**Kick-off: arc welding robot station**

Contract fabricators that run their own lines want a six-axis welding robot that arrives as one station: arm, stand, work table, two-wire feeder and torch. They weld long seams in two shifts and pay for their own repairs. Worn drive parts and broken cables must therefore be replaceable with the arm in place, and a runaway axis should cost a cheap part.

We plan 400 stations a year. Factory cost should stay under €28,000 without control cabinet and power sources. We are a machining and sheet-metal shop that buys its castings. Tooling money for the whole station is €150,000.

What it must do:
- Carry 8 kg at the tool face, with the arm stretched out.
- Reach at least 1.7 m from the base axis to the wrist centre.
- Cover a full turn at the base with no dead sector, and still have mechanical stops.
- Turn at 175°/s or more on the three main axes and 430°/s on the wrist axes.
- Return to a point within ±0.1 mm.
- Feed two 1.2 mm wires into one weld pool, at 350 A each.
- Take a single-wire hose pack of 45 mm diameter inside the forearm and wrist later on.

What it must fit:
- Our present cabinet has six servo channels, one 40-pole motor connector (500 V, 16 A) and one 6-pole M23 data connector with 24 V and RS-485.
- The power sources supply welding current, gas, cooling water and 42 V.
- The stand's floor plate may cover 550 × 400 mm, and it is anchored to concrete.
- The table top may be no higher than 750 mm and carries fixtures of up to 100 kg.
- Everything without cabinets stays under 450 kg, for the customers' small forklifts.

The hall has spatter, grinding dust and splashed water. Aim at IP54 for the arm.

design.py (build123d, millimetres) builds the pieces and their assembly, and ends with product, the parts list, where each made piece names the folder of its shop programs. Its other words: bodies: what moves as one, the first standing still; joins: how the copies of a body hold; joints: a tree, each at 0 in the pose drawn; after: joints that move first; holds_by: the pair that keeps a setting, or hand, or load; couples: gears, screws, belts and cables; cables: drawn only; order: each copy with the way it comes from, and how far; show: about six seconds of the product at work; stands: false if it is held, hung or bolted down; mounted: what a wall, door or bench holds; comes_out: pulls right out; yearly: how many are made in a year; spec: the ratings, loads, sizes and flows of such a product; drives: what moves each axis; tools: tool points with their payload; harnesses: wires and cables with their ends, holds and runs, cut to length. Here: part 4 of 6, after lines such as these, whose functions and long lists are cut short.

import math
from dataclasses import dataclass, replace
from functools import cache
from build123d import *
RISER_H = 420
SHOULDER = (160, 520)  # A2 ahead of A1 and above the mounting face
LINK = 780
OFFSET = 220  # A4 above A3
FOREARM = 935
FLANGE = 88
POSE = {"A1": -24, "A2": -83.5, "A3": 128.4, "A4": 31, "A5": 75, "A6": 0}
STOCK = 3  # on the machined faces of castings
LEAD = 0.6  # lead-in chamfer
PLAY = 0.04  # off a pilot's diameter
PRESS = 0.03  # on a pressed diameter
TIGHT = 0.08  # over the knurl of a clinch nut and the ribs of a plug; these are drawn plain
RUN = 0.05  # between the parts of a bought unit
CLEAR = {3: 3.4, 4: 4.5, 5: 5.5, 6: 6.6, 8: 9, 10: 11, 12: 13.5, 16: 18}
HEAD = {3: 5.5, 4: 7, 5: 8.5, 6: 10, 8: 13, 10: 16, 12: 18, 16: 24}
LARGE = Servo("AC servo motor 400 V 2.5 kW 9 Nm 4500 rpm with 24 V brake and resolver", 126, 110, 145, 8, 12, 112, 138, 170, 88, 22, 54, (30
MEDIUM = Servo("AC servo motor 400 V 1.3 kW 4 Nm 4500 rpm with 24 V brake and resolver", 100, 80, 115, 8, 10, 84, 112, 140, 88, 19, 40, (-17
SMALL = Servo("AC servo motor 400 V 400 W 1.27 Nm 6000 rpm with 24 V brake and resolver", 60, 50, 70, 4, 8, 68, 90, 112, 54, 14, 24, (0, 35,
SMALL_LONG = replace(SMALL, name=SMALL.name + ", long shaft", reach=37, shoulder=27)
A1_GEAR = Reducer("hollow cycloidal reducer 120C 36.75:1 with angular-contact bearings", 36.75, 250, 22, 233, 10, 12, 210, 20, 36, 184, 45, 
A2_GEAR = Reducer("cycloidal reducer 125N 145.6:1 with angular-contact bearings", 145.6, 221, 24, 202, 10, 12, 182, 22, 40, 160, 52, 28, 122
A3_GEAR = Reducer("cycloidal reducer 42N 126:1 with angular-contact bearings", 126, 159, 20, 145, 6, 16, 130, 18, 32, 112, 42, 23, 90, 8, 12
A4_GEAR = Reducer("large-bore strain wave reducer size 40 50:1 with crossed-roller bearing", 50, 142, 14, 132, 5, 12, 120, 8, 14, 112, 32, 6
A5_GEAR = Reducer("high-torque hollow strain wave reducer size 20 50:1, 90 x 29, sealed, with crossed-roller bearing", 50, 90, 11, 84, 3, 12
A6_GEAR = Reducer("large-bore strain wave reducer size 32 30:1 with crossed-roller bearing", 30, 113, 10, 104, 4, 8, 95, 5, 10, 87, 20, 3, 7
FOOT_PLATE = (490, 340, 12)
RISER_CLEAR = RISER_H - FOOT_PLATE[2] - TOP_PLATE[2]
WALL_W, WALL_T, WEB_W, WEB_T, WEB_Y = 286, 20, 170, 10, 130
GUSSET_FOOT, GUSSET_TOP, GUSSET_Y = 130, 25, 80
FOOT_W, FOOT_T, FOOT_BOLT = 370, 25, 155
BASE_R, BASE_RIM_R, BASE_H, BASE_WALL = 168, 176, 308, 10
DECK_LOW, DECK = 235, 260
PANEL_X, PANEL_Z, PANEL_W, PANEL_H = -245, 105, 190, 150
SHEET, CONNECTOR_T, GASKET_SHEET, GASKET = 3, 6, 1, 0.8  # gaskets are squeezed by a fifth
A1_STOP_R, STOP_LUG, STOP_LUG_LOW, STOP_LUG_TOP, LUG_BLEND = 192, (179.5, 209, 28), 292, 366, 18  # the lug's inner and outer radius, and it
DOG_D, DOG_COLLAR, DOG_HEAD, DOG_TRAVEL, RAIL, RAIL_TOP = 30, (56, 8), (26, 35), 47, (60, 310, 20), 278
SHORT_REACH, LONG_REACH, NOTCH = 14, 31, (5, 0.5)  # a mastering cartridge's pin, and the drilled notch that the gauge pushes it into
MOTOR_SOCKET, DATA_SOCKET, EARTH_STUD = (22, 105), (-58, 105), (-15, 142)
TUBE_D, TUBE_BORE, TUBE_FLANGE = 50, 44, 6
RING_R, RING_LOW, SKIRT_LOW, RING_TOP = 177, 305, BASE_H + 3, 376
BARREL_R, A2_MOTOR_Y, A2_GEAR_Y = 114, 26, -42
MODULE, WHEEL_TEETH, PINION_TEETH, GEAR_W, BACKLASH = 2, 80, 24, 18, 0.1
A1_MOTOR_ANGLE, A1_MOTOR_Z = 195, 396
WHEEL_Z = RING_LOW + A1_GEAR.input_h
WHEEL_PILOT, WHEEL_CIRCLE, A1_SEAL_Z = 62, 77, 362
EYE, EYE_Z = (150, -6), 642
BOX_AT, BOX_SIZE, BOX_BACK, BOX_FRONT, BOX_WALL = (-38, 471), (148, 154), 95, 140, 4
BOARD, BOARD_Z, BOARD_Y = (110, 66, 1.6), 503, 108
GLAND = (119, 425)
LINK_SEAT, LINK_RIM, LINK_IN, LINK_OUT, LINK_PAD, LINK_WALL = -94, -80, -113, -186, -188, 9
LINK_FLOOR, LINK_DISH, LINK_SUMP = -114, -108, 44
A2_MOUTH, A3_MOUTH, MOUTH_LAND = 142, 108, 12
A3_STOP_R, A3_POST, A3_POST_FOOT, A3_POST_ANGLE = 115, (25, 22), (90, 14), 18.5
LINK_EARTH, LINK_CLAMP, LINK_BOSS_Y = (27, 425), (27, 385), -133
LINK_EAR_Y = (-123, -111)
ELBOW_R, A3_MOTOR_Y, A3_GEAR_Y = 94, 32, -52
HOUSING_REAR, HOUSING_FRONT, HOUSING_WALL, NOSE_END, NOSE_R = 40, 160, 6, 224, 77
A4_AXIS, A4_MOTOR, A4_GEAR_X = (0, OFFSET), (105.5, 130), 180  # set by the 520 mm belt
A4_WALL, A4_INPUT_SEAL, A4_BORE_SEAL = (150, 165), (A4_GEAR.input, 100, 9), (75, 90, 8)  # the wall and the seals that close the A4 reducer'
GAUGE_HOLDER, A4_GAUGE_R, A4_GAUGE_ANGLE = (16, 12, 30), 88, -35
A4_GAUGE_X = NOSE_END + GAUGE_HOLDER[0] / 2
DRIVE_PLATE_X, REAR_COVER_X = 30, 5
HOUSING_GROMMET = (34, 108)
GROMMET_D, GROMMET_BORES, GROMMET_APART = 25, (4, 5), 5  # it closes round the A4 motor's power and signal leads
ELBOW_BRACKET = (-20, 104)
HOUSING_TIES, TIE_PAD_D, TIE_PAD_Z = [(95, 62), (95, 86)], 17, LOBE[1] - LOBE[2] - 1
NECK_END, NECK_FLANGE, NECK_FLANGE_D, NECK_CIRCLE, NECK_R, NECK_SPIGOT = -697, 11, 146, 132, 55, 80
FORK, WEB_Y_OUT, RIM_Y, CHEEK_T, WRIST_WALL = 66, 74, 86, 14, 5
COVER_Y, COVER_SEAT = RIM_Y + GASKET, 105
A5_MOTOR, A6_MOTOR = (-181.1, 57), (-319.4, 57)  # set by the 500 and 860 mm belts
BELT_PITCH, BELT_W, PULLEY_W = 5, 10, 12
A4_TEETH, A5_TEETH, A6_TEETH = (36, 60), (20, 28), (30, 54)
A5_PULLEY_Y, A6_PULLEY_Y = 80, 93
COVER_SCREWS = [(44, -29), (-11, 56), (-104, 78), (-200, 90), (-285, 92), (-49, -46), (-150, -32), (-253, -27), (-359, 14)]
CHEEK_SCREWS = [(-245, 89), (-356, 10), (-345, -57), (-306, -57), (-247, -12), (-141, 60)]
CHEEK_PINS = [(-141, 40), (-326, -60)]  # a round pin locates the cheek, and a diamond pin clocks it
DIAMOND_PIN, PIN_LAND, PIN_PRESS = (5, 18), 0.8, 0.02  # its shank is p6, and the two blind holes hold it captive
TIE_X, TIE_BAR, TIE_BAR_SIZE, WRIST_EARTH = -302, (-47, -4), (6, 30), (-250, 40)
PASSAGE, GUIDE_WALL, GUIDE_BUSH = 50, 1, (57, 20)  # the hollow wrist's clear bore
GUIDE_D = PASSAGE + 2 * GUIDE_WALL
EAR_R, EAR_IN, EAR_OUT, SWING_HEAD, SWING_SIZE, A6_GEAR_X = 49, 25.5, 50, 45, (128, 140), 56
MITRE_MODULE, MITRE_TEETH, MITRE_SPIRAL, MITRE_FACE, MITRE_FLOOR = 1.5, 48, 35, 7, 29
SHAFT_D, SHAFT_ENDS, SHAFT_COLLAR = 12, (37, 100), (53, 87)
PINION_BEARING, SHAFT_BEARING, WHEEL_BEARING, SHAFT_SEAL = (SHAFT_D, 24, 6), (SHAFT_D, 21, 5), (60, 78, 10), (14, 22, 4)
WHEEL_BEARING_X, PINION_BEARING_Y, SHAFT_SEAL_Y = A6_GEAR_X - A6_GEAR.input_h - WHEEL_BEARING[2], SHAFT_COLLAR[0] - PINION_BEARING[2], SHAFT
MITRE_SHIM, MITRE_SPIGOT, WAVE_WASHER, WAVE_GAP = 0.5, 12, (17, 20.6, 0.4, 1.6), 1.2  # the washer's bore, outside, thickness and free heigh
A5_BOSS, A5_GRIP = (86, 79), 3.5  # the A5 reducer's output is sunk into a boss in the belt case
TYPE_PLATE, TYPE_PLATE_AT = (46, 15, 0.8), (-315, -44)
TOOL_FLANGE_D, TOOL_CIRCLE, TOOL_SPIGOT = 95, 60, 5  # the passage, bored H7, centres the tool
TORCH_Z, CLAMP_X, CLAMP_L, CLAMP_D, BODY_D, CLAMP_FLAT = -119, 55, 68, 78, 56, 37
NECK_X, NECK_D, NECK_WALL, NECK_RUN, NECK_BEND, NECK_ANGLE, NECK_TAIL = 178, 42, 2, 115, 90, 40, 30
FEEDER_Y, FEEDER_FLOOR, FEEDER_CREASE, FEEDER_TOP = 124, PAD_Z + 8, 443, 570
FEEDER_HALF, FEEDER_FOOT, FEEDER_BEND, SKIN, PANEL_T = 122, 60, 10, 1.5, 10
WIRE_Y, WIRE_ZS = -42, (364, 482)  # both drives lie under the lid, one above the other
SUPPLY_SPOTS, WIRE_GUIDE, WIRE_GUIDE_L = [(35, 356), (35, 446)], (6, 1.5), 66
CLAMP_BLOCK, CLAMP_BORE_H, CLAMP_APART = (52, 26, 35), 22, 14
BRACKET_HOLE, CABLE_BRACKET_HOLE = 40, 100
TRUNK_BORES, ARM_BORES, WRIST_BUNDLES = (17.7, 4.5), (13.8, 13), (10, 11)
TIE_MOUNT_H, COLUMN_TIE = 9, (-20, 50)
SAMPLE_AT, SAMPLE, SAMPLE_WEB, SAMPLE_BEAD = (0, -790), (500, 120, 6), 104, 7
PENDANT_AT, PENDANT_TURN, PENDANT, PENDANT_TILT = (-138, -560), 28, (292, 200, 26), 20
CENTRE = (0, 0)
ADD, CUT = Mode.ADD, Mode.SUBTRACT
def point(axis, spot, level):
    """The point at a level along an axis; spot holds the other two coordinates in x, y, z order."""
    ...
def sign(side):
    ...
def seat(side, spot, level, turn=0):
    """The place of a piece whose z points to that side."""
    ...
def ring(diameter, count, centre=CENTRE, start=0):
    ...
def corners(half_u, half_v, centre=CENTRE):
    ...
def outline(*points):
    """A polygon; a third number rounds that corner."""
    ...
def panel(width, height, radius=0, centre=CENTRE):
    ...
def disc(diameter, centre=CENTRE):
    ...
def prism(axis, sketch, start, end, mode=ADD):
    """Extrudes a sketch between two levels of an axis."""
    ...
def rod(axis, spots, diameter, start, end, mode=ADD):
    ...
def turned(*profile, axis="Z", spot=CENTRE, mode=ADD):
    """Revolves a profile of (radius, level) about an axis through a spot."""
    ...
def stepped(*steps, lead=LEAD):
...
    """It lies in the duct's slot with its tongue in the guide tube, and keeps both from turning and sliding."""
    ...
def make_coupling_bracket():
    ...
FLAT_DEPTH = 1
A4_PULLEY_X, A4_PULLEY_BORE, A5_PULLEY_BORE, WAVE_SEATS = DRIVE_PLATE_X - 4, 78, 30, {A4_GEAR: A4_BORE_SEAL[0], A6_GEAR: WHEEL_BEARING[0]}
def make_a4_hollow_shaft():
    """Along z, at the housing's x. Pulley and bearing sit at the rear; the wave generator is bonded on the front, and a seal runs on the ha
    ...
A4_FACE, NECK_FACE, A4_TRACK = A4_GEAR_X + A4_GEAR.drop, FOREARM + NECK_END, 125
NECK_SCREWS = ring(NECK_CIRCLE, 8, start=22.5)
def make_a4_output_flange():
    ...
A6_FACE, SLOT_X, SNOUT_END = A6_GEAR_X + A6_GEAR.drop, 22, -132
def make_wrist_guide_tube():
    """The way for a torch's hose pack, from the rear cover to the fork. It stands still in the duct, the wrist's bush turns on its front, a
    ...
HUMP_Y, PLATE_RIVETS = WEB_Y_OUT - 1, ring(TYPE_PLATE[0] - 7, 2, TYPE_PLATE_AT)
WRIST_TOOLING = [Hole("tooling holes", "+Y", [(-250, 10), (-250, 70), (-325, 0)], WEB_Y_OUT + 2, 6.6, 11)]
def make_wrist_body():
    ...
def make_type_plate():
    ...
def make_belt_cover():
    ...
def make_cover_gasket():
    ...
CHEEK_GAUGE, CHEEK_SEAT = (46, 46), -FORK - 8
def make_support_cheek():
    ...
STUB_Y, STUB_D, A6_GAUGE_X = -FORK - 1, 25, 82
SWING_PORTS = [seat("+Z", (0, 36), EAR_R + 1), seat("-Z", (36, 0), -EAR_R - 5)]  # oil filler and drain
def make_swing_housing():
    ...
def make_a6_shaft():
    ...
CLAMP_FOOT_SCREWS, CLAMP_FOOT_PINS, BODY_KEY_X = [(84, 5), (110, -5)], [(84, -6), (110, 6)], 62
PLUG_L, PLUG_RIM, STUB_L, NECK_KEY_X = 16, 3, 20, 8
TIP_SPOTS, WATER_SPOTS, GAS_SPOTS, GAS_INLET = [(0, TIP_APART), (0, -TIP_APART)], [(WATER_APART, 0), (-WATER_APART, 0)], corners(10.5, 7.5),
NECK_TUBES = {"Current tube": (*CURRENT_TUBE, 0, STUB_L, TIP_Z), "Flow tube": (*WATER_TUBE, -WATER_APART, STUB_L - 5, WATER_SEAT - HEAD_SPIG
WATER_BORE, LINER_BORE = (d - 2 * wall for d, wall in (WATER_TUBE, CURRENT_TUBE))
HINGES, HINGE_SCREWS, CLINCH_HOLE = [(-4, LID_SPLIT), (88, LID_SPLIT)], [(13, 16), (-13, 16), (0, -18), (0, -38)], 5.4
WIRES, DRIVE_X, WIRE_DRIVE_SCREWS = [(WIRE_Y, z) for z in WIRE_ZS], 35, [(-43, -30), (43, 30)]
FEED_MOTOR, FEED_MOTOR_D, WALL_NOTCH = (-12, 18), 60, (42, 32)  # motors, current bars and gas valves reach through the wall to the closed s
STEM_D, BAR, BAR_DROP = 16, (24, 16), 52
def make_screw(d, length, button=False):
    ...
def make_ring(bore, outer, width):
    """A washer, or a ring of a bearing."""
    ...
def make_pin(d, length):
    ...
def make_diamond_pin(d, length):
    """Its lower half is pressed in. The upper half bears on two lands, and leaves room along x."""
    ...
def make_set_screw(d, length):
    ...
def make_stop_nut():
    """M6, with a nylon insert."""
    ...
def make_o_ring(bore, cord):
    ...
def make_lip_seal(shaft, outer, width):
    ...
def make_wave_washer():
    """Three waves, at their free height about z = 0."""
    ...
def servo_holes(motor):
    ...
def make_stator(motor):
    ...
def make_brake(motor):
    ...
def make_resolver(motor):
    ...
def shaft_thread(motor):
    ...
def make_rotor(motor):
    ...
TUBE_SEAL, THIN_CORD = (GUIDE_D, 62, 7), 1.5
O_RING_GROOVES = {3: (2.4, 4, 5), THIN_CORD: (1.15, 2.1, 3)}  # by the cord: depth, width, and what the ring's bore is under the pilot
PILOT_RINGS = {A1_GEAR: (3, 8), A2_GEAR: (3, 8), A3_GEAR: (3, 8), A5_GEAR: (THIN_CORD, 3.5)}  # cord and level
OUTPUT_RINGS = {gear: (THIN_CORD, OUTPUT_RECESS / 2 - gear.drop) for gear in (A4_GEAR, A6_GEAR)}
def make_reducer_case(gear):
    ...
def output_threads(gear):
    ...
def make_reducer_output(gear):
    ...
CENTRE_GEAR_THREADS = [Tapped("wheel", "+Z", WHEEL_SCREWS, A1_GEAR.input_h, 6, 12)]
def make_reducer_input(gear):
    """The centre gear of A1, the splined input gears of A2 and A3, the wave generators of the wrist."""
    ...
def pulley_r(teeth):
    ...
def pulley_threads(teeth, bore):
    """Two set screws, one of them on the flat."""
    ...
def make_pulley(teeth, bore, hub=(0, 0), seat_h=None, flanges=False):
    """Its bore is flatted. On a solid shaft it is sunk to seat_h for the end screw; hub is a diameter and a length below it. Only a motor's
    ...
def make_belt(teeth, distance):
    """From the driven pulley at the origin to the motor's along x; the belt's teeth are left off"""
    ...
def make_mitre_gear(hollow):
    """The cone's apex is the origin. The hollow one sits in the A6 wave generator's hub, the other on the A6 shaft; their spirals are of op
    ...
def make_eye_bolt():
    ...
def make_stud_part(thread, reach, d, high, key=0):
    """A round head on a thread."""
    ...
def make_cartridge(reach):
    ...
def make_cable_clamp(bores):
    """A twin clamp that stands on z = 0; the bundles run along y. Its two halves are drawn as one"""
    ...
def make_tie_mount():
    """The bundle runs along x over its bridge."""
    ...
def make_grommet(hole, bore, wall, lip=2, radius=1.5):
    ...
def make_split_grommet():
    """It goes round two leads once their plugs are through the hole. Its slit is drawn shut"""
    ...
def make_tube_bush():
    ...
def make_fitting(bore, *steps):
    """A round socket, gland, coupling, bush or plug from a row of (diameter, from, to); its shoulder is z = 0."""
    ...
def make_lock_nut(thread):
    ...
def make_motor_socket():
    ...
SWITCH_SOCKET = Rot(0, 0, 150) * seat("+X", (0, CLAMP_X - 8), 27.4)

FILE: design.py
def make_torch_body():
    """Along z, at the flange's x: the hose pack's end, the clamping length, the union nut and the collet.
    The neck's tubes plug into its sockets, whose contact bands and O-rings are not drawn"""
    with BuildPart() as body:
        rear, nut, floor = CLAMP_X - 14, CLAMP_X + CLAMP_L, NECK_X - PLUG_RIM
        turned((0, rear), *stepped((54, rear, CLAMP_X - 2), (BODY_D - PLAY, CLAMP_X - 2, nut), (62, nut, nut + 32), (48, nut + 32, nut + 44), (50, nut + 44, nut + 52), (46, nut + 52, nut + 56), (48, nut + 56, nut + 76)),
               (NECK_D / 2 + LEAD, nut + 76), (NECK_D / 2, nut + 76 - LEAD), (NECK_D / 2, floor), (0, floor))
        prism("Z", outline(*[(*spot, 4) for spot in ring(70, 8)]), nut + 6, nut + 28)
        add(SWITCH_SOCKET * slab("Z", disc(10), -6, 0))
        for spots, name, bore in ((TIP_SPOTS, "Current tube", LINER_BORE), (WATER_SPOTS, "Flow tube", WATER_BORE)):
            d, _, _, stub, _ = NECK_TUBES[name]
            rod("Z", spots, d + PLAY, NECK_X - stub - 0.5, floor, CUT)
            rod("Z", spots, bore, rear, floor, CUT)
        rod("Z", [GAS_INLET], 5, rear, floor, CUT)
        prism("Z", panel(8, 5.02, 0, (-BODY_D / 2 - 0.5, 0)), rear, BODY_KEY_X + 4, CUT)  # keyways for the clamp's pin and the neck's
        prism("Z", panel(4.02, 8, 0, (0, -NECK_D / 2 - 2)), NECK_X + NECK_KEY_X - 3, nut + 76, CUT)
    return body.part


ROLL, ROLL_Z, WIRE_DRIVE_T = (22, 15.6), -WIRE_Y - PANEL_T / 2, 27


@cache
def make_wire_drive():
    """Gear case, rolls, pressure levers and their tension knob, with the motor at its back."""
    with BuildPart() as drive:
        driven = (ROLL[0], -ROLL[1])
        prism("Z", panel(102, 96, 14), 0, WIRE_DRIVE_T)
        add(slab("Z", disc(FEED_MOTOR_D, FEED_MOTOR), -80, 0, round_start=5))
        rod("Z", [spot for spot in corners(*ROLL) if spot != driven], 30, WIRE_DRIVE_T, ROLL_Z + 6)
        for side in (1, -1):
            prism("Z", outline((6 * side, 26, 2), (36 * side, 22, 4), (36 * side, 38, 4), (6 * side, 38, 2)), WIRE_DRIVE_T, ROLL_Z + 9)
        rod("Y", [(0, ROLL_Z)], 17, 36, 68)
        rod("Z", [driven], 12 + 2 * RUN, 8, WIRE_DRIVE_T, CUT)
        rod("Z", [driven], 40 + 2 * RUN, 8 - RUN, 18 + RUN, CUT)
        rod("Z", WIRE_DRIVE_SCREWS, CLEAR[4], 0, WIRE_DRIVE_T, CUT)
    return drive.part


GUIDE_SEAT, CONNECTOR_STEPS = WIRE_GUIDE[0] + 0.1, ((STEM_D, -49, -16), (30, -16, 0), (50, 0, 26), (40, 26, 70), (34, 70, 96))
GAS_PORT = Tapped("gas port", "+X", [(0, -42)], STEM_D / 2, 5, 4)
GAS_GALLERY, GAS_CHAMBER, GAS_WAY = (9, -44.5, -13), (22, -13, -9), (8, 0)
VALVE, VALVE_INLET, VALVE_BORE = (15, 24, 30), (0, -6), 2.8


def make_gas_valve():
    """Drawn open."""
    with BuildPart() as valve:
        add(make_stud_part(5, 3.5, 8, 8))
        add(slab("Z", panel(*VALVE[:2], 2), 7, VALVE[2], round_end=1))
        rod("Z", [CENTRE], VALVE_BORE, -3.5, 14, CUT)
        prism("Z", panel(5, 11, 2, (0, VALVE_INLET[1] / 2)), 12, 16, CUT)
        rod("Z", [VALVE_INLET], 4, 14, VALVE[2], CUT)
    return valve.part


def make_torch_connector():
    """The wire guide is bonded in a land at each end of the stem. Between them the gas flows round it, from the valve to a way of its own in the hose pack's plug."""
    with BuildPart() as connector:
        add(make_fitting(GUIDE_SEAT, *CONNECTOR_STEPS))
        for room in (GAS_GALLERY, GAS_CHAMBER):
            rod("Z", [CENTRE], *room, CUT)
        rod("Z", [GAS_WAY], 4, GAS_CHAMBER[2], CONNECTOR_STEPS[-1][2], CUT)
        machine([GAS_PORT])
    return connector.part


@cache
def make_feed_roll():
    with BuildPart() as roll:
        turned((0, 8), *stepped((40, 8, 18), (12, 18, 29), (30, 29, ROLL_Z + 6)), (0, ROLL_Z + 6))
    return roll.part


HINGE_PIN, LEAF_T = (0, 7), 4


def make_hinge_leaf(way):
    """The cover's leaf (way 1) has the outer knuckles and the pin."""
    with BuildPart() as leaf:
        half, reach = (22, 24) if way > 0 else (12, -48)
        prism("Z", outline((-half, 7 * way), (half, 7 * way), (half, reach, 6), (-half, reach, 6)), 0, LEAF_T)
        for start, end in ((-21, -7.1), (7.1, 21)) if way > 0 else ((-7, 7),):
            rod("X", [HINGE_PIN], 13, start, end)
            prism("X", panel(8, LEAF_T, 0, (4 * way, LEAF_T / 2)), start, end)
        if way > 0:
            rod("X", [HINGE_PIN], 5 - 2 * RUN, -8, 8)
        else:
            rod("X", [HINGE_PIN], 5, -8, 8, CUT)
        rod("Z", [spot for spot in HINGE_SCREWS if spot[1] * way > 0], CLEAR[4], 0, LEAF_T, CUT)
    return leaf.part


def make_clinch_nut():
    with BuildPart() as nut:
        knurl = (CLINCH_HOLE + TIGHT) / 2
        turned((2, -1.4), (knurl, -1.4), (knurl, 0), (3.95, 0), (3.95, 2), (2, 2))
    return nut.part


def make_teach_pendant():
    with BuildPart() as pendant:
        length, width, thickness = PENDANT
        face = Pos(0, 0, 92) * Rot(0, -PENDANT_TILT, 0)
        add(face * slab("Z", panel(length, width, 30), -thickness, 0, 12, 5))
        add(face * slab("Z", panel(180, 130, 4, (-28, 0)), -1.5, 0), mode=CUT)
        add(face * slab("Z", disc(30, (90, -55)), -1, 12, round_end=4))
        handle = outline((-125, 0, 6), (108, 0, 8), (78, 100), (-125, 22)) - outline((-25, 22, 4), (76, 22, 8), (62, 68, 8))
        for y in (-78, 50):
            add(slab("Y", handle, y, y + 28))
        add(face * slab("Y", disc(42, (10, -22)), -width / 2 - 24, 12 - width / 2, round_start=6))
    return pendant.part


def make_sample():
    with BuildPart() as sample:
        (length, width, t), top = SAMPLE, SAMPLE[2] + SAMPLE_WEB
        bead = [(0, t + SAMPLE_BEAD), (-SAMPLE_BEAD, t)]
        prism("X", outline((-width / 2, 0), (width / 2, 0), (width / 2, t), (t, t), (t, top), (0, top), (0, t), (-width / 2, t)), -length / 2, length / 2)
        prism("X", outline((0, t), *bead), 20 - length / 2, length / 2 - 20)
    return sample.part

# ---------------------------------------------------------------- the parts list, from the floor out

FLOOR = Rot(0, 0, 90)  # x along the table, y from the table to the robot
BASE = Pos(0, 0, RISER_H)
COLUMN = BASE * Rot(0, 0, POSE["A1"])
UPPER = COLUMN * Pos(SHOULDER[0], 0, SHOULDER[1]) * Rot(0, POSE["A2"] + 90, 0)
ELBOW = UPPER * Pos(0, 0, LINK) * Rot(0, POSE["A3"] - 90, 0)
WRIST = ELBOW * Pos(FOREARM, 0, OFFSET) * Rot(POSE["A4"], 0, 0)
SWING = WRIST * Rot(0, POSE["A5"], 0)
HAND = SWING * Rot(POSE["A6"], 0, 0)
TOOL = HAND * Pos(FLANGE, 0, 0)
FEEDER = ELBOW * Pos(0, FEEDER_Y, 0)

ORANGE, BLACK, BLUE, RED = "#e2600a paint", "black paint", "#141c3c paint", "#b23a44 paint"
ACETAL, NYLON = ("acetal (POM)", "black plastic"), ("PA6", "black plastic")
IRON, CAST_ALU, ALU, STEEL, STAINLESS = "ductile iron", "aluminium A356", "aluminium 6061-T6", "mild steel S235", "stainless steel 304"
LOCK_WASHER = 0.7
PIECES, SHAPES, PLACES, BODIES = {}, {}, {}, {"frame": []}


def listed(name, shape, body, places, **facts):
    places = places if isinstance(places, list) else [places]
    PIECES[name], SHAPES[name] = facts, shape
    for place in places:
        PLACES.setdefault(name, []).append(place)
        BODIES.setdefault(body, []).append(f"{name}-{len(PLACES[name])}")


def made(name, shape, body, places, material, finish, **facts):
    listed(name, shape, body, places, folder=name.lower().replace(" ", "_"), material=material, finish=finish, **facts)


def bought(name, shape, body, places, sold_as, finish="steel", **facts):
    listed(name, shape, body, places, bought=sold_as, finish=finish, **facts)


def seats(frame, side, spots, level):
    return [frame * seat(side, spot, level) for spot in spots]


def screws(name, d, length, body, places, button=False, finish="zinc steel"):
    bought(name, lambda: make_screw(d, length, button), body, places, f"{'ISO7380' if button else 'ISO4762'} M{d}x{length}", finish)


def stop_nut(name, body, place):
    bought(name, make_stop_nut, body, place, "ISO7040 M6", "zinc steel")


def earth_stud(where, body, place, length):
    bought(f"{where} earth lock washer", lambda: make_ring(6.4, 11, LOCK_WASHER), body, place, "serrated lock washer DIN 6798 A 6.4", "zinc steel")
    screws(f"{where} earth stud", 6, length, body, place * Pos(0, 0, LOCK_WASHER))


def blanking_plugs(where, body, frame, holes):
    bought(f"{where} blanking plug", lambda: make_fitting(0, (holes.d + TIGHT, -7, 0), (10, 0, 1.5)), body, seats(frame, holes.side, holes.spots, holes.level), "ribbed blanking plug 6.6", ORANGE, material="PP")


def pins(name, d, length, body, places):
    bought(name, lambda: make_pin(d, length), body, places, f"ISO2338 {d}x{length}")


def lip_seal(name, sizes, body, place):
    bought(name, lambda: make_lip_seal(*sizes), body, place, "radial shaft seal {}x{}x{}".format(*sizes), "black rubber", material="rubber FKM")


def bearing(name, sold_as, sizes, outer_body, inner_body, place):
    bore, outer, width = sizes
    race = bore + 0.32 * (outer - bore)
    bought(f"{name} outer ring", lambda: make_ring(race + 2 * RUN, outer, width), outer_body, place, sold_as)
    bought(f"{name} inner ring", lambda: make_ring(bore, race, width), inner_body, place, sold_as)


SERVOS = {}


def servo(axis, motor, body, place, turn=0):
    SERVOS[axis] = motor, place
    for part, shape, share in (("stator", make_stator, 0.6), ("brake", make_brake, 0.15), ("resolver", make_resolver, 0.05)):
        holes = {"threads": threads(servo_holes(motor))} if part == "stator" and motor.shoulder else {}
        bought(f"{axis} motor {part}", lambda shape=shape: shape(motor), body, place, motor.name, BLACK, grams=round(share * motor.grams), **holes)
    bought(f"{axis} motor rotor", lambda: make_rotor(motor), f"{axis} rotor", place * Rot(0, 0, turn), motor.name, grams=round(0.2 * motor.grams), threads=threads(shaft_thread(motor)))
    if not motor.shoulder:
        screws(f"{axis} motor screw", motor.screw, 25, body, seats(place, "+Z", ring(motor.circle, 4, start=45), motor.flange))


def reducer(axis, gear, case, output, screw_lengths, grip, turn=0, finish="steel"):
    """case and output are each a body and a place; grip is the thickness of what the output's screws hold."""
    bought(f"{axis} reducer case", lambda: make_reducer_case(gear), *case, gear.name, finish, grams=round(0.35 * gear.grams))
    bought(f"{axis} reducer output", lambda: make_reducer_output(gear), *output, gear.name, grams=round(0.57 * gear.grams), threads=threads(output_threads(gear)))
    holes = {"threads": threads(CENTRE_GEAR_THREADS)} if gear is A1_GEAR else {}
    bought(f"{axis} reducer input", lambda: make_reducer_input(gear), f"{axis} input" if gear.bore else f"{axis} rotor", case[1] * Rot(0, 0, turn), gear.name, grams=round(0.08 * gear.grams), **holes)
    screws(f"{axis} case screw", gear.screw, screw_lengths[0], case[0], seats(case[1], "-Z", ring(gear.circle, gear.screws), -gear.flange), finish="blackened steel")
    screws(f"{axis} output screw", gear.out_screw, screw_lengths[1], output[0], seats(output[1], "-Z", ring(gear.out_circle, gear.out_screws), -gear.drop - grip), finish="blackened steel")
    for name, rings, pilot, (body, place) in (("O-ring", PILOT_RINGS, gear.pilot, case), ("output O-ring", OUTPUT_RINGS, gear.output, output)):
        if gear in rings:
            cord, level = rings[gear]
            o_ring(f"{axis} {name}", pilot - O_RING_GROOVES[cord][2], cord, body, place * Pos(0, 0, level))


def end_screw(body, place):
    bought("End washer", lambda: make_ring(4.3, 18, 1.5), body, place, "shaft end washer 4.3 x 18 x 1.5")
    screws("End screw", 4, 10, body, place * Pos(0, 0, 1.5))


def belt_drive(axis, teeth, body, frame, side, centre, motor_spot, motor_level, level, motor_turn, wall, screw_length, size=SMALL):
    """A small motor behind a wall, its pulley and its belt; side is the way that its shaft points."""
    back = ("-" if sign(side) > 0 else "+") + side[-1]
    motor, distance = frame * seat(back, motor_spot, motor_level, motor_turn), math.dist(centre, motor_spot)
    servo(axis, size, body, motor)
    washers = seats(motor, "-Z", ring(SMALL.circle, 4, start=45), -wall)
    bought(f"{axis} motor washer", lambda: make_ring(4.3, 9, 1.6), body, washers, "hardened washer 4.3 x 9 x 1.6")
    screws(f"{axis} motor screw", 4, screw_length, body, [place * Pos(0, 0, 1.6) for place in washers])
    off, seat_h = abs(level - motor_level), size.reach + 0.2
    bought(f"{axis} motor pulley", lambda: make_pulley(teeth[0], SMALL.shaft, (28, off - size.shoulder), seat_h - off, flanges=True), f"{axis} rotor", motor * seat("-Z", CENTRE, -off),
           f"timing pulley HTD 5M, {teeth[0]} teeth, flatted bore 14", "aluminium", material=ALU)
    end_screw(f"{axis} rotor", motor * seat("-Z", CENTRE, -seat_h))
    along = Plane(point(side, centre, level), x_dir=point(side, motor_spot, level) - point(side, centre, level), z_dir=point(side, CENTRE, sign(side)))
    spread = pulley_r(teeth[1]) - pulley_r(teeth[0])
    length = round((2 * distance + spread ** 2 / distance) / BELT_PITCH + sum(teeth) / 2) * BELT_PITCH
    bought(f"{axis} belt", lambda: make_belt(teeth, distance), body, frame * along.location, f"toothed belt HTD {length}-5M-{BELT_W}", "black rubber", material="rubber CR")


def hollow_pulley(axis, teeth, bore, length, place, **facts):
    holes = pulley_threads(teeth, bore)
    bought(f"{axis} pulley", lambda: make_pulley(teeth, bore), f"{axis} input", place, f"timing pulley HTD 5M, {teeth} teeth, flatted bore {bore}, two set screws", threads=threads(holes), **facts)
    bought(f"{axis} pulley screw", lambda: make_set_screw(4, length), f"{axis} input", [place * seat(hole.side, hole.spots[0], (bore - PLAY) / 2 - flat + length) for hole, flat in zip(holes, (FLAT_DEPTH, 0))], f"ISO4026 M4x{length}")


CLAMPS = {}


def cable_clamp(where, kind, bores, body, place, on_sheet=True):
    """On sheet its screw comes from behind and takes a nut; on a casting it goes into a thread."""
    CLAMPS[where] = (f"{kind} cable clamp-{len(PLACES.get(kind + ' cable clamp', [])) + 1}", place)
    bought(f"{kind} cable clamp", lambda: make_cable_clamp(bores), body, place, "two-piece twin cable clamp, bores {} and {}".format(*bores), "black plastic", material="PP")
    top = place * Pos(0, 0, CLAMP_BLOCK[2])
    screws(f"{where} clamp screw", 6, 45, body, place * seat("-Z", CENTRE, -SHEET) if on_sheet else top, button=on_sheet)
    if on_sheet:
        stop_nut(f"{where} clamp nut", body, top)


def angle_bracket(where, body, place, name="Angle bracket", shape=make_angle_bracket, height=BRACKET_HOLE):
    """Returns the place of what it carries."""
    made(name, shape, body, place, STEEL, BLACK)
    bought(f"{where} bracket washer", lambda: make_ring(5.3, 10, 1), body, seats(place, "+Z", BRACKET_SCREWS, SHEET), "ISO7089 M5")
    screws(f"{where} bracket screw", 5, 10, body, seats(place, "+Z", BRACKET_SCREWS, SHEET + 1))
    return place * seat("+Y", (0, height), 0)


def thread(male, d, pitch, start, end):
    return {"male": male, "d": d, "pitch": pitch, "from": [0, 0, start], "to": [0, 0, end]}


def lock_nuts(name, d, body, places):
    bought(name, lambda: make_lock_nut(d), body, places, f"lock nut M{d}x1.5", "brass", threads=[thread(False, d, 1.5, 0, 4)])


def fitting(name, sold_as, bore, steps, wall, body, places, finish, grams, shape=None, more_threads=()):
    """It goes through a wall and is held by a lock nut."""
    d, reach, _ = next(step for step in steps if step[2] == 0)
    bought(name, shape or (lambda: make_fitting(bore, *steps)), body, places, sold_as, finish, grams=grams, threads=[thread(True, d, 1.5, 0, reach), *more_threads])
    lock_nuts(f"{name} nut", d, body, [place * seat("-Z", CENTRE, -wall) for place in places])


def tie_mounts(body, places):
    bought("Tie mount", make_tie_mount, body, places, "screw-in cable tie mount M5", "black plastic", material="PA6", threads=stud(5, 7))


def oil_plug(where, body, place, finish=ORANGE):
    bought(f"{where} oil plug", lambda: make_stud_part(12, 12, 19, 4, 6), body, place, "screw plug M12 with sealing coat on its thread", finish, threads=stud(12, 12), grams=16)


def small_oil_plug(where, body, places):
    bought(f"{where} oil plug", lambda: make_stud_part(6, 7, 10, 3, 3), body, places, "screw plug M6 with sealing coat on its thread", ORANGE, threads=stud(6, 7), grams=3)


def o_ring(name, bore, cord, body, place):
    bought(name, lambda: make_o_ring(bore, cord), body, place, f"ORING {bore}x{cord}", "black rubber", material="rubber NBR")


def carrier_ring(axis, body, place):
    o_ring(f"{axis} carrier O-ring", FACE_RINGS[axis], 2, body, place * Pos(0, 0, -0.75))


def cartridge(axis, body, places, reach=SHORT_REACH):
    bought(f"{axis} mastering cartridge", lambda: make_cartridge(reach), body, places, f"mastering cartridge M6 x {reach} with cap", threads=stud(6, 8), grams=9)


# Riser
RISER_MID = FOOT_PLATE[2] + RISER_CLEAR / 2
HALVES = [FLOOR, FLOOR * Rot(0, 0, 180)]
made("Riser foot", make_riser_foot, "frame", FLOOR, STEEL, BLUE)
made("Riser wall", make_riser_wall, "frame", [half * seat("+X", (0, RISER_MID), WEB_W / 2) for half in HALVES], STEEL, BLUE)
made("Riser web", make_riser_web, "frame", [half * seat("+Y", (0, RISER_MID), WEB_Y - WEB_T) for half in HALVES], STEEL, BLUE)
made("Riser gusset", make_riser_gusset, "frame", [half * seat("-Y", (WEB_W / 2 + WALL_T, FOOT_PLATE[2]), y + WEB_T / 2) for half in HALVES for y in (-GUSSET_Y, GUSSET_Y)], STEEL, BLUE)
made("Riser top", make_riser_top, "frame", BASE, STEEL, BLUE)
pins("Base pin", 12, 24, "frame", seats(BASE, "+Z", FOOT_PINS, -12))
made("Riser lid", make_riser_lid, "frame", BASE * Pos(0, 0, 2), STEEL, BLUE)
screws("Riser lid screw", 5, 12, "frame", seats(BASE, "+Z", RISER_LID_SCREWS, 2 + SHEET), button=True)

# Base
PANEL_IN, PANEL_OUT = PANEL_X - GASKET, PANEL_X - GASKET - CONNECTOR_T
made("Base", make_base, "frame", BASE, IRON, BLACK)
bought("Base washer", lambda: make_ring(17, 30, 3), "frame", seats(BASE, "+Z", FOOT_BOLTS, FOOT_T), "ISO7089 M16")
screws("Base bolt", 16, 45, "frame", seats(BASE, "+Z", FOOT_BOLTS, FOOT_T + 3), finish="blackened steel")
made("Panel gasket", make_panel_gasket, "frame", BASE * Pos(PANEL_X, 0, 0), "rubber NBR", "black rubber")
made("Connector panel", make_connector_panel, "frame", BASE * Pos(PANEL_IN, 0, 0), STEEL, BLACK)
bought("Panel lock washer", lambda: make_ring(6.4, 11, LOCK_WASHER), "frame", seats(BASE, "-X", PANEL_SCREWS, PANEL_OUT), "serrated lock washer DIN 6798 A 6.4", "zinc steel")
screws("Panel screw", 6, 16, "frame", seats(BASE, "-X", PANEL_SCREWS, PANEL_OUT - LOCK_WASHER))
oil_plug("Base", "frame", BASE * A1_DRAIN * seat("+X", (0, A1_DRAIN_Z), BASE_RIM_R), BLACK)
bought("Eye bolt", make_eye_bolt, "frame", [BASE * seat("+Z", spot, FOOT_T + STOCK, math.copysign(34, spot[1])) for spot in FOOT_EYES], "eye bolt DIN 580 M10", "zinc steel", threads=stud(10, 17), grams=110)
carrier_ring("A1", "frame", BASE * Pos(0, 0, DECK))
X30, X31 = BASE * seat("-X", MOTOR_SOCKET, PANEL_OUT), BASE * seat("-X", DATA_SOCKET, PANEL_OUT)
bought("Motor socket", make_motor_socket, "frame", X30, "heavy-duty bulkhead socket size 16B, 40 poles 500 V 16 A", "grey paint", grams=260)
screws("Socket screw", 4, 10, "frame", seats(X30, "+Z", SOCKET_SCREWS, 4))
fitting("Data socket", "M23 panel socket, 6 poles", 0, ((20, -12, 0), (28, 0, 4), (23, 4, 22)), CONNECTOR_T, "frame", [X31], "chrome", 45)
earth_stud("Base", "frame", BASE * seat("+X", EARTH_STUD, PANEL_IN), 16)
stop_nut("Earth nut", "frame", BASE * seat("-X", EARTH_STUD, PANEL_OUT))  # for the cell's bonding lead
cable_clamp("Base", "Trunk", TRUNK_BORES, "frame", angle_bracket("Base", "frame", BASE * seat("+X", PANEL_BRACKET, PANEL_IN), "Cable bracket", make_cable_bracket, CABLE_BRACKET_HOLE))
made("Cable tube", make_cable_tube, "frame", BASE * Pos(0, 0, DECK_LOW), "steel C45", "blackened steel")
o_ring("Tube O-ring", 47, 2, "frame", BASE * Pos(0, 0, DECK_LOW + TUBE_GROOVE))
screws("Tube screw", 5, 16, "frame", seats(BASE, "-Z", TUBE_SCREWS, DECK_LOW - TUBE_FLANGE))
bought("Tube bush", make_tube_bush, "frame", [BASE * seat("-Z", CENTRE, DECK_LOW - TUBE_FLANGE), BASE * seat("+Z", CENTRE, RING_TOP)], f"ribbed edge protection bush {TUBE_BORE}", "black plastic", material="PA6")
made("A1 notch post", make_a1_notch_post, "frame", BASE * seat("+Z", POST_AT, POST_Z, GAUGE_ANGLES[0]), "steel C45", "blackened steel")
DOG = BASE * Pos(-A1_STOP_R, 0, RAIL_TOP)
made("A1 stop rail", make_a1_stop_rail, "frame", BASE, "alloy steel 42CrMo4", BLACK)
bought("Rail sleeve", lambda: make_fitting(RAIL_SLEEVE[0], (RAIL_SLEEVE[1] + PRESS, -RAIL_SLEEVE[2], 0)), "frame", seats(BASE, "+Z", RAIL_SCREWS, RAIL_TOP - 1), "hardened dowel sleeve {}x{}x{}".format(*RAIL_SLEEVE))
bought("Rail washer", lambda: make_ring(*RAIL_WASHER), "frame", seats(BASE, "+Z", RAIL_SCREWS, RAIL_TOP), "hardened heavy washer {} x {} x {}".format(*RAIL_WASHER))

bought("Rail screw", lambda: make_stud_part(12, 50, HEAD[12], 7, 8), "frame", seats(BASE, "+Z", RAIL_SCREWS, RAIL_TOP + RAIL_WASHER[2]), "low-head socket screw DIN 7984 M12x50", "blackened steel", threads=stud(12, 50))
made("A1 buffer", make_a1_buffer, "frame", [BASE * seat(side, (-A1_STOP_R, RAIL_Z), -sign(side) * SLOT_END) for side in ("+Y", "-Y")], ALU, "aluminium")
made("A1 stop dog", make_a1_stop_dog, "stop dog", DOG, "alloy steel 42CrMo4", "blackened steel")
bought("Dog washer", lambda: make_ring(17, *DOG_COLLAR), "stop dog", DOG * seat("-Z", CENTRE, -DOG_L), "hardened shaft end washer 17 x {} x {}".format(*DOG_COLLAR))
screws("Dog screw", 16, 25, "stop dog", DOG * seat("-Z", CENTRE, -DOG_L - DOG_COLLAR[1]), finish="blackened steel")

# A1 and the column
A1_SERVO, A2_SERVO = COLUMN * seat("+Z", A1_MOTOR, A1_MOTOR_Z), COLUMN * seat("+Y", SHOULDER, A2_MOTOR_Y)
WHEEL, PINION_TURN = COLUMN * seat("+Z", CENTRE, WHEEL_Z, A1_MOTOR_ANGLE), A1_MOTOR_ANGLE + 180 / PINION_TEETH
reducer("A1", A1_GEAR, ("column", COLUMN * Pos(0, 0, RING_LOW)), ("frame", BASE * Pos(0, 0, RING_LOW)), (40, 45), DECK - DECK_LOW, A1_MOTOR_ANGLE)
made("A1 wheel", make_a1_wheel, "A1 input", WHEEL, "alloy steel 42CrMo4", "steel")
screws("Wheel screw", 6, 20, "A1 input", seats(WHEEL, "+Z", WHEEL_SCREWS, GEAR_W - 7))
made("Rotating column", make_rotating_column, "column", COLUMN, IRON, ORANGE)
lip_seal("A1 seal", (TUBE_D, 65, 8), "column", COLUMN * seat("-Z", CENTRE, A1_SEAL_Z + 8))
servo("A1", LARGE, "column", A1_SERVO, PINION_TURN)
made("A1 pinion", make_a1_pinion, "A1 rotor", COLUMN * seat("+Z", A1_MOTOR, WHEEL_Z, PINION_TURN), "alloy steel 42CrMo4", "steel")
bought("Pinion washer", lambda: make_ring(6.4, 28, 3), "A1 rotor", COLUMN * seat("-Z", A1_MOTOR, WHEEL_Z), "shaft end washer 6.4 x 28 x 3")
screws("Pinion screw", 6, 16, "A1 rotor", COLUMN * seat("-Z", A1_MOTOR, WHEEL_Z - 3))
oil_plug("Column", "column", [COLUMN * seat("+Z", A1_OIL, RING_TOP), COLUMN * seat("+Y", A2_OIL, A2_MOTOR_Y - STOCK), COLUMN * seat("+Y", A2_DRAIN, POCKET_Y)])
cartridge("A1", "column", [COLUMN * Rot(0, 0, angle) * seat("+X", (0, GAUGE_Z), GAUGE_R) for angle in GAUGE_ANGLES], LONG_REACH)
bought("Eye bolt", make_eye_bolt, "column", COLUMN * seat("+Z", EYE, EYE_Z, 30), "eye bolt DIN 580 M10", "zinc steel", threads=stud(10, 17), grams=110)
cable_clamp("Column", "Trunk", TRUNK_BORES, "column", angle_bracket("Column", "column", COLUMN * seat("+Z", COLUMN_BRACKET, RING_TOP)))
cable_clamp("Shoulder", "Arm", ARM_BORES, "column", COLUMN * seat("+Z", LOOP_CLAMP, RING_TOP), on_sheet=False)
tie_mounts("column", COLUMN * seat("+Z", COLUMN_TIE, RING_TOP))

# The resolver converter
for spot in BOX_BRACKETS:
    box_foot = angle_bracket("Box", "column", COLUMN * seat("+Z", spot, RING_TOP))
    bought("Box washer", lambda: make_ring(6.7, 11, 1), "column", box_foot * Pos(0, 0, BOX_WALL), "bonded sealing washer 6.7 x 11 x 1")
    screws("Box screw", 6, 16, "column", box_foot * Pos(0, 0, BOX_WALL + 1))
    stop_nut("Box nut", "column", box_foot * seat("-Z", CENTRE, -SHEET))
BOARD_PLACE, BOX_GLAND = COLUMN * seat("+Y", (BOX_AT[0], BOARD_Z), BOARD_Y, 180), COLUMN * seat("+X", GLAND, BOX_AT[0] + BOX_SIZE[0] / 2 + 1)
made("Converter box", make_converter_box, "column", COLUMN, CAST_ALU, BLACK)
made("Converter board", make_converter_board, "column", BOARD_PLACE, "FR4", "green plastic")
screws("Board screw", 3, 8, "column", seats(BOARD_PLACE, "+Z", BOARD_HOLES, BOARD[2]))
fitting("Box gland", "multi-cable EMC gland M25", 15.5, ((25, -12, 0), (32, 0, 5), (27, 5, 9), (31, 9, 19)), 6.5, "column", [BOX_GLAND], "chrome", 60)
made("Converter gasket", make_converter_gasket, "column", COLUMN * Pos(0, BOX_FRONT, 0), "rubber NBR", "black rubber")
made("Converter lid", make_converter_lid, "column", COLUMN * Pos(0, BOX_FRONT + GASKET, 0), "aluminium 5052-H32", BLACK)
screws("Converter lid screw", 4, 12, "column", seats(COLUMN, "+Y", BOX_SCREWS, BOX_FRONT + GASKET + SHEET), button=True, finish="blackened steel")

# A2 and the link arm
reducer("A2", A2_GEAR, ("column", COLUMN * seat("+Y", SHOULDER, A2_GEAR_Y)), ("link", UPPER * seat("+Y", CENTRE, A2_GEAR_Y)), (40, 40), LINK_SEAT - LINK_FLOOR, finish=ORANGE)
lip_seal("A2 seal", (A2_GEAR.input, 55, 8), "column", COLUMN * seat("-Y", SHOULDER, A2_MOTOR_Y - 10))
servo("A2", LARGE, "column", A2_SERVO)
made("A2 buffer", make_a2_buffer, "column", [COLUMN * place for place in A2_BUFFERS], *NYLON)
made("Link arm", make_link_arm, "link", UPPER, IRON, ORANGE)
blanking_plugs("Link", "link", UPPER, *LINK_TOOLING)
earth_stud("Link", "link", UPPER * seat("-Y", LINK_EARTH, LINK_BOSS_Y), 8)
for axis, (_, spot) in zip(("A2", "A3"), LINK_EARS):
    cartridge(axis, "link", UPPER * seat("-Y", spot, LINK_EAR_Y[0]))
for (axis, centre, _, mouth), shape in zip(LINK_ENDS, (make_a2_cover, make_a3_cover)):
    carrier_ring(axis, "link", UPPER * seat("+Y", centre, LINK_SEAT))
    cover_place = UPPER * seat("-Y", centre, LINK_PAD)
    made(f"{axis} cover", shape, "link", cover_place, STEEL, BLACK)
    screws(f"{axis} cover screw", 5, 12, "link", seats(cover_place, "+Z", ring(mouth + MOUTH_LAND, 4, start=45), SHEET), button=True)
    bought("Link grommet", lambda: make_grommet(LINK_GROMMET, 42, SHEET, 7, 8), "link", cover_place, "bell-mouthed cable grommet 60 x 42", "black rubber", material="rubber NBR")
made("Link hatch", make_link_hatch, "link", UPPER, STEEL, ORANGE)
screws("Hatch screw", 5, 12, "link", seats(UPPER, "-Y", HATCH_SCREWS, LINK_PAD - SHEET), button=True)
cable_clamp("Link", "Arm", ARM_BORES, "link", UPPER * seat("-Y", LINK_CLAMP, LINK_BOSS_Y), on_sheet=False)

# A3 and the arm housing
A3_SERVO = ELBOW * seat("+Y", CENTRE, A3_MOTOR_Y, -90)
reducer("A3", A3_GEAR, ("elbow", ELBOW * seat("+Y", CENTRE, A3_GEAR_Y)), ("link", UPPER * seat("+Y", A3_AXIS, A3_GEAR_Y)), (35, 35), LINK_SEAT - LINK_FLOOR, finish=ORANGE)
made("Arm housing", make_arm_housing, "elbow", ELBOW, CAST_ALU, ORANGE)
lip_seal("A3 seal", (A3_GEAR.input, 47, 7), "elbow", ELBOW * seat("-Y", CENTRE, A3_MOTOR_Y - 8))
servo("A3", MEDIUM, "elbow", A3_SERVO)
made("A3 stop post", make_a3_stop_post, "elbow", ELBOW * A3_POST_PLACE, "alloy steel 42CrMo4", ORANGE)
pins("Stop post pin", *A3_POST_PIN, "elbow", seats(ELBOW * A3_POST_PLACE, "-Y", A3_POST_PINS, A3_GEAR_Y + 19))
screws("Stop post screw", 10, 35, "elbow", seats(ELBOW * A3_POST_PLACE, "-Y", A3_POST_SCREWS, A3_GEAR_Y - A3_POST_FOOT[1]), finish="blackened steel")
made("A3 buffer", make_a3_buffer, "elbow", [ELBOW * A3_POST_PLACE * place for place in A3_BUFFERS], *NYLON)
oil_plug("Housing", "elbow", [ELBOW * port for port in A3_PORTS])
oil_plug("Link", "link", seats(UPPER, "-Y", [CENTRE, A3_AXIS], LINK_DISH))
made("A4 gauge holder", make_a4_gauge_holder, "elbow", ELBOW * GAUGE_HOLDER_PLACE, ALU, ORANGE)
screws("Gauge holder screw", 4, 25, "elbow", seats(ELBOW * GAUGE_HOLDER_PLACE, "+X", GAUGE_SCREWS, GAUGE_HOLDER[0] / 2))
cartridge("A4", "elbow", ELBOW * A4_GAUGE * seat("+Y", (A4_GAUGE_X, 0), A4_GAUGE_R))
bought("Housing grommet", make_split_grommet, "elbow", ELBOW * seat("+X", HOUSING_GROMMET, HOUSING_FRONT - HOUSING_WALL, 180), "split sealing grommet {}, bores {} and {}".format(GROMMET_D, *GROMMET_BORES),
       "black rubber", material="rubber NBR")
cable_clamp("Elbow", "Arm", ARM_BORES, "elbow", angle_bracket("Elbow", "elbow", ELBOW * seat("+X", ELBOW_BRACKET, HOUSING_FRONT, 180)) * Rot(0, 0, 90))
tie_mounts("elbow", seats(ELBOW, "-Z", HOUSING_TIES, TIE_PAD_Z))

# A4
FOREARM_ROOT, A4_SHAFT = WRIST * seat("+X", CENTRE, -FOREARM), ELBOW * seat("+X", A4_AXIS, 0)
reducer("A4", A4_GEAR, ("elbow", ELBOW * seat("-X", A4_AXIS, A4_GEAR_X)), ("wrist", WRIST * seat("-X", CENTRE, A4_GEAR_X - FOREARM)), (25, 25), NECK_FACE - 9 - A4_FACE)
made("A4 hollow shaft", make_a4_hollow_shaft, "A4 input", A4_SHAFT, "steel C45", "steel")
made("A4 drive plate", make_a4_drive_plate, "elbow", ELBOW, ALU, ORANGE)
pins("Drive plate pin", 5, 14, "elbow", seats(ELBOW, "-X", DRIVE_PINS, HOUSING_REAR + 8))
bought("Drive plate lock washer", lambda: make_ring(5.3, 10, 0.6), "elbow", seats(ELBOW, "-X", PLATE_SCREWS, DRIVE_PLATE_X + PLATE_SEAT), "serrated lock washer DIN 6798 A 5.3", "zinc steel")
screws("Drive plate screw", 5, 16, "elbow", [place * Pos(0, 0, 0.6) for place in PLACES["Drive plate lock washer"]])
bearing("A4 shaft bearing", "thin-section ball bearing 6816-2RZ 80x100x10", A4_BEARING, "elbow", "A4 input", ELBOW * seat("+X", A4_AXIS, DRIVE_PLATE_X))
belt_drive("A4", A4_TEETH, "elbow", ELBOW, "-X", A4_AXIS, A4_MOTOR, HOUSING_REAR, A4_PULLEY_X, 90, 5, 12)
hollow_pulley("A4", A4_TEETH[1], A4_PULLEY_BORE, 6, ELBOW * seat("-X", A4_AXIS, A4_PULLEY_X), finish="aluminium", material=ALU)
made("Rear cover", make_rear_cover, "elbow", ELBOW, CAST_ALU, ORANGE)
screws("Rear cover screw", 5, 35, "elbow", seats(ELBOW, "-X", DRIVE_SCREWS, REAR_SEAT))
angle_bracket("Rear", "elbow", ELBOW * REAR_BRACKET, "Coupling bracket", make_coupling_bracket)
COUPLING_STEPS = (COUPLING_D, -15, 0), (22, 0, 4), (20, 4, 24), (15, 24, 30)
fitting("Wrist coupling", "M17 bulkhead coupling with cable gland, 7 poles 630 V", 0, COUPLING_STEPS, SHEET, "elbow", seats(ELBOW * REAR_BRACKET, "+Y", LEAD_COUPLINGS.values(), 0), "chrome", 40)
made("Lead duct", make_lead_duct, "elbow", A4_SHAFT, "PA12", "black plastic")
made("Duct keeper", make_duct_keeper, "elbow", ELBOW, STEEL, BLACK)
screws("Keeper screw", 4, 12, "elbow", seats(ELBOW, "-X", KEEPER_SCREWS, REAR_COVER_X - SHEET))
made("Wrist guide tube", make_wrist_guide_tube, "elbow", A4_SHAFT, ALU, "aluminium")
lip_seal("A4 seal", (A4_TRACK, A4_GEAR.outer + 1, 13), "elbow", ELBOW * seat("-X", A4_AXIS, NOSE_END - 1))
made("A4 output flange", make_a4_output_flange, "wrist", FOREARM_ROOT, "steel C45", ORANGE)
# The input turns at 3580 rpm at most, in two low-friction seals that drag 0.3 N m together.
lip_seal("A4 input seal", A4_INPUT_SEAL, "elbow", ELBOW * seat("+X", A4_AXIS, A4_WALL[1] - A4_INPUT_SEAL[2] - 1))
lip_seal("A4 bore seal", A4_BORE_SEAL, "wrist", WRIST * seat("-X", CENTRE, A4_FACE - 1 - FOREARM))
small_oil_plug("A4", "elbow", [ELBOW * port for port in A4_PORTS])

# The wrist
made("Wrist body", make_wrist_body, "wrist", WRIST, CAST_ALU, ORANGE)
screws("Wrist screw", 6, 20, "wrist", seats(WRIST, "+X", NECK_SCREWS, NECK_END + NECK_FLANGE))
bought("Guide bush", lambda: make_fitting(GUIDE_D + 0.2, (GUIDE_BUSH[0] + TIGHT, -GUIDE_BUSH[1], 0)), "wrist", WRIST * seat("+X", CENTRE, SNOUT_END), "polymer plain bush {}x{}x{}".format(GUIDE_D, *GUIDE_BUSH),
       "dark grey plastic", material="acetal (POM)")
made("Type plate", make_type_plate, "wrist", WRIST, "aluminium 5052-H32", BLACK)
bought("Plate rivet", lambda: make_stud_part(2 + PRESS, 4, 3.6, 1.3), "wrist", seats(WRIST, "+Y", PLATE_RIVETS, HUMP_Y + TYPE_PLATE[2]), "round-head grooved pin ISO 8746 2x4", "zinc steel")
earth_stud("Wrist", "wrist", WRIST * seat("-Y", WRIST_EARTH, FORK + 1), 8)
blanking_plugs("Wrist", "wrist", WRIST, *WRIST_TOOLING)
belt_drive("A5", A5_TEETH, "wrist", WRIST, "+Y", CENTRE, A5_MOTOR, FORK, A5_PULLEY_Y, 90, WEB_Y_OUT - FORK, 16)
belt_drive("A6", A6_TEETH, "wrist", WRIST, "+Y", CENTRE, A6_MOTOR, FORK, A6_PULLEY_Y, -90, WEB_Y_OUT - FORK, 16, SMALL_LONG)
hollow_pulley("A5", A5_TEETH[1], A5_PULLEY_BORE, 4, SWING * seat("+Y", CENTRE, A5_PULLEY_Y))
made("Cover gasket", make_cover_gasket, "wrist", WRIST, "rubber NBR", "black rubber")
made("Belt cover", make_belt_cover, "wrist", WRIST, CAST_ALU, ORANGE)
screws("Belt cover screw", 4, 25, "wrist", seats(WRIST, "+Y", COVER_SCREWS, COVER_SEAT))
made("Support cheek", make_support_cheek, "wrist", WRIST, CAST_ALU, ORANGE)
cartridge("A5", "wrist", WRIST * seat("-Y", CHEEK_GAUGE, -FORK - CHEEK_T))
CHEEK_PIN_LINE = math.degrees(math.atan2(CHEEK_PINS[0][1] - CHEEK_PINS[1][1], CHEEK_PINS[0][0] - CHEEK_PINS[1][0]))
pins("Cheek pin", 5, 16, "wrist", WRIST * seat("-Y", CHEEK_PINS[0], 8 - FORK))
bought("Cheek diamond pin", lambda: make_diamond_pin(*DIAMOND_PIN), "wrist", WRIST * seat("-Y", CHEEK_PINS[1], DIAMOND_PIN[1] / 2 - FORK, CHEEK_PIN_LINE),
       "hardened and ground diamond locating pin {}x{}, straight, p6 shank".format(*DIAMOND_PIN))
screws("Cheek screw", 5, 20, "wrist", seats(WRIST, "-Y", CHEEK_SCREWS, CHEEK_SEAT))
bearing("A5 support bearing", "sealed ball bearing 6805-2RS 25x37x7", (STUB_D, 37, 7), "wrist", "swing", WRIST * seat("+Y", CENTRE, STUB_Y - 7))

# A5, A6 and the swing housing
A6_SHAFT, A6_TURN = SWING * seat("+Y", CENTRE, 0), 180 / A6_GEAR.screws
made("Swing housing", make_swing_housing, "swing", SWING, CAST_ALU, ORANGE)
cartridge("A6", "swing", SWING * seat("-Z", (A6_GAUGE_X, 0), -SWING_SIZE[1] / 2), 21)
small_oil_plug("Swing", "swing", [SWING * port for port in SWING_PORTS])
reducer("A5", A5_GEAR, ("swing", SWING * seat("-Y", CENTRE, EAR_OUT)), ("wrist", WRIST * seat("-Y", CENTRE, EAR_OUT)), (16, 12), A5_GRIP, finish=ORANGE)
made("A6 shaft", make_a6_shaft, "A6 shaft", A6_SHAFT, "alloy steel 42CrMo4", "steel")
# The pinion's bearing takes the mesh's thrust. The other one floats on a wave washer, whose 55 N outweigh the 17 N with which the spiral pulls in reverse.
bearing("Mitre pinion bearing", "BEARING 6901", PINION_BEARING, "A5 input", "A6 shaft", A6_SHAFT * Pos(0, 0, PINION_BEARING_Y))
bearing("A6 shaft bearing", "sealed ball bearing 6801-2RS 12x21x5", SHAFT_BEARING, "A5 input", "A6 shaft", A6_SHAFT * Pos(0, 0, SHAFT_COLLAR[1]))
bought("A6 shaft wave washer", make_wave_washer, "A5 input", A6_SHAFT * Pos(0, 0, SHAFT_COLLAR[1] - WAVE_GAP / 2), "bearing preload wave washer {}x{}x{}, free height {}".format(*WAVE_WASHER), flexible=True)
lip_seal("A6 shaft seal", SHAFT_SEAL, "A5 input", SWING * seat("-Y", CENTRE, SHAFT_SEAL_Y))
bought("A6 pulley", lambda: make_pulley(A6_TEETH[1], SHAFT_D, (14.4, 1), SHAFT_ENDS[1] + 0.2 - A6_PULLEY_Y), "A6 shaft", A6_SHAFT * Pos(0, 0, A6_PULLEY_Y),
       f"timing pulley HTD 5M, {A6_TEETH[1]} teeth, flatted bore 12", "aluminium", material=ALU)
end_screw("A6 shaft", A6_SHAFT * seat("-Z", CENTRE, SHAFT_ENDS[0] - 0.2))
end_screw("A6 shaft", A6_SHAFT * seat("+Z", CENTRE, SHAFT_ENDS[1] + 0.2))
bought("Mitre pinion", lambda: make_mitre_gear(False), "A6 shaft", A6_SHAFT, f"hardened spiral mitre gear, module {MITRE_MODULE}, {MITRE_TEETH} teeth, left hand, flatted bore {SHAFT_D}")
bought("Mitre wheel", lambda: make_mitre_gear(True), "A6 input", SWING * seat("+X", CENTRE, 0, 180 / MITRE_TEETH), f"hardened spiral mitre gear, module {MITRE_MODULE}, {MITRE_TEETH} teeth, right hand, bore {A6_GEAR.bore}")

bearing("Mitre wheel bearing", "thin-section ball bearing 6812 60x78x10", WHEEL_BEARING, "swing", "A6 input", SWING * seat("+X", CENTRE, WHEEL_BEARING_X))
bought("Wheel bearing ring", lambda: make_ring(75, A6_GEAR.pilot - 0.2, 1), "swing", SWING * seat("+X", CENTRE, WHEEL_BEARING_X + WHEEL_BEARING[2]), f"shim ring DIN 988 75x{A6_GEAR.pilot}x1")
# Each gear's shim is chosen in steps of 0.05, for the contact pattern and 0.05 to 0.1 of backlash.
for name, bore, outer, body, place in (("pinion", SHAFT_D, 15, "A6 shaft", SWING * seat("-Y", CENTRE, PINION_BEARING_Y)), ("wheel", WHEEL_BEARING[0], 65, "A6 input", SWING * seat("-X", CENTRE, WHEEL_BEARING_X))):
    bought(f"Mitre {name} shim", lambda sizes=(bore + 0.1, outer): make_ring(*sizes, MITRE_SHIM), body, place, f"precision shim {bore}x{outer}x{MITRE_SHIM}")
reducer("A6", A6_GEAR, ("swing", SWING * seat("-X", CENTRE, A6_GEAR_X, A6_TURN)), ("flange", HAND * seat("-X", CENTRE, A6_GEAR_X, A6_TURN)), (16, 12), FLANGE - 7 - A6_FACE)
# The mitre gears run at 3150 rpm and 12 m/s at most, in the oil bath that they share with the A6 reducer.
# Three lip seals, two O-rings and the sealed A5 unit close it; they bear 0.5 bar, and 40 K of warming gives 0.14.
lip_seal("A6 seal", (TOOL_FLANGE_D, A6_GEAR.outer + 2, 8), "swing", SWING * seat("-X", CENTRE, A6_GAUGE_X - 2))
lip_seal("A6 tube seal", TUBE_SEAL, "flange", HAND * seat("-X", CENTRE, A6_FACE))
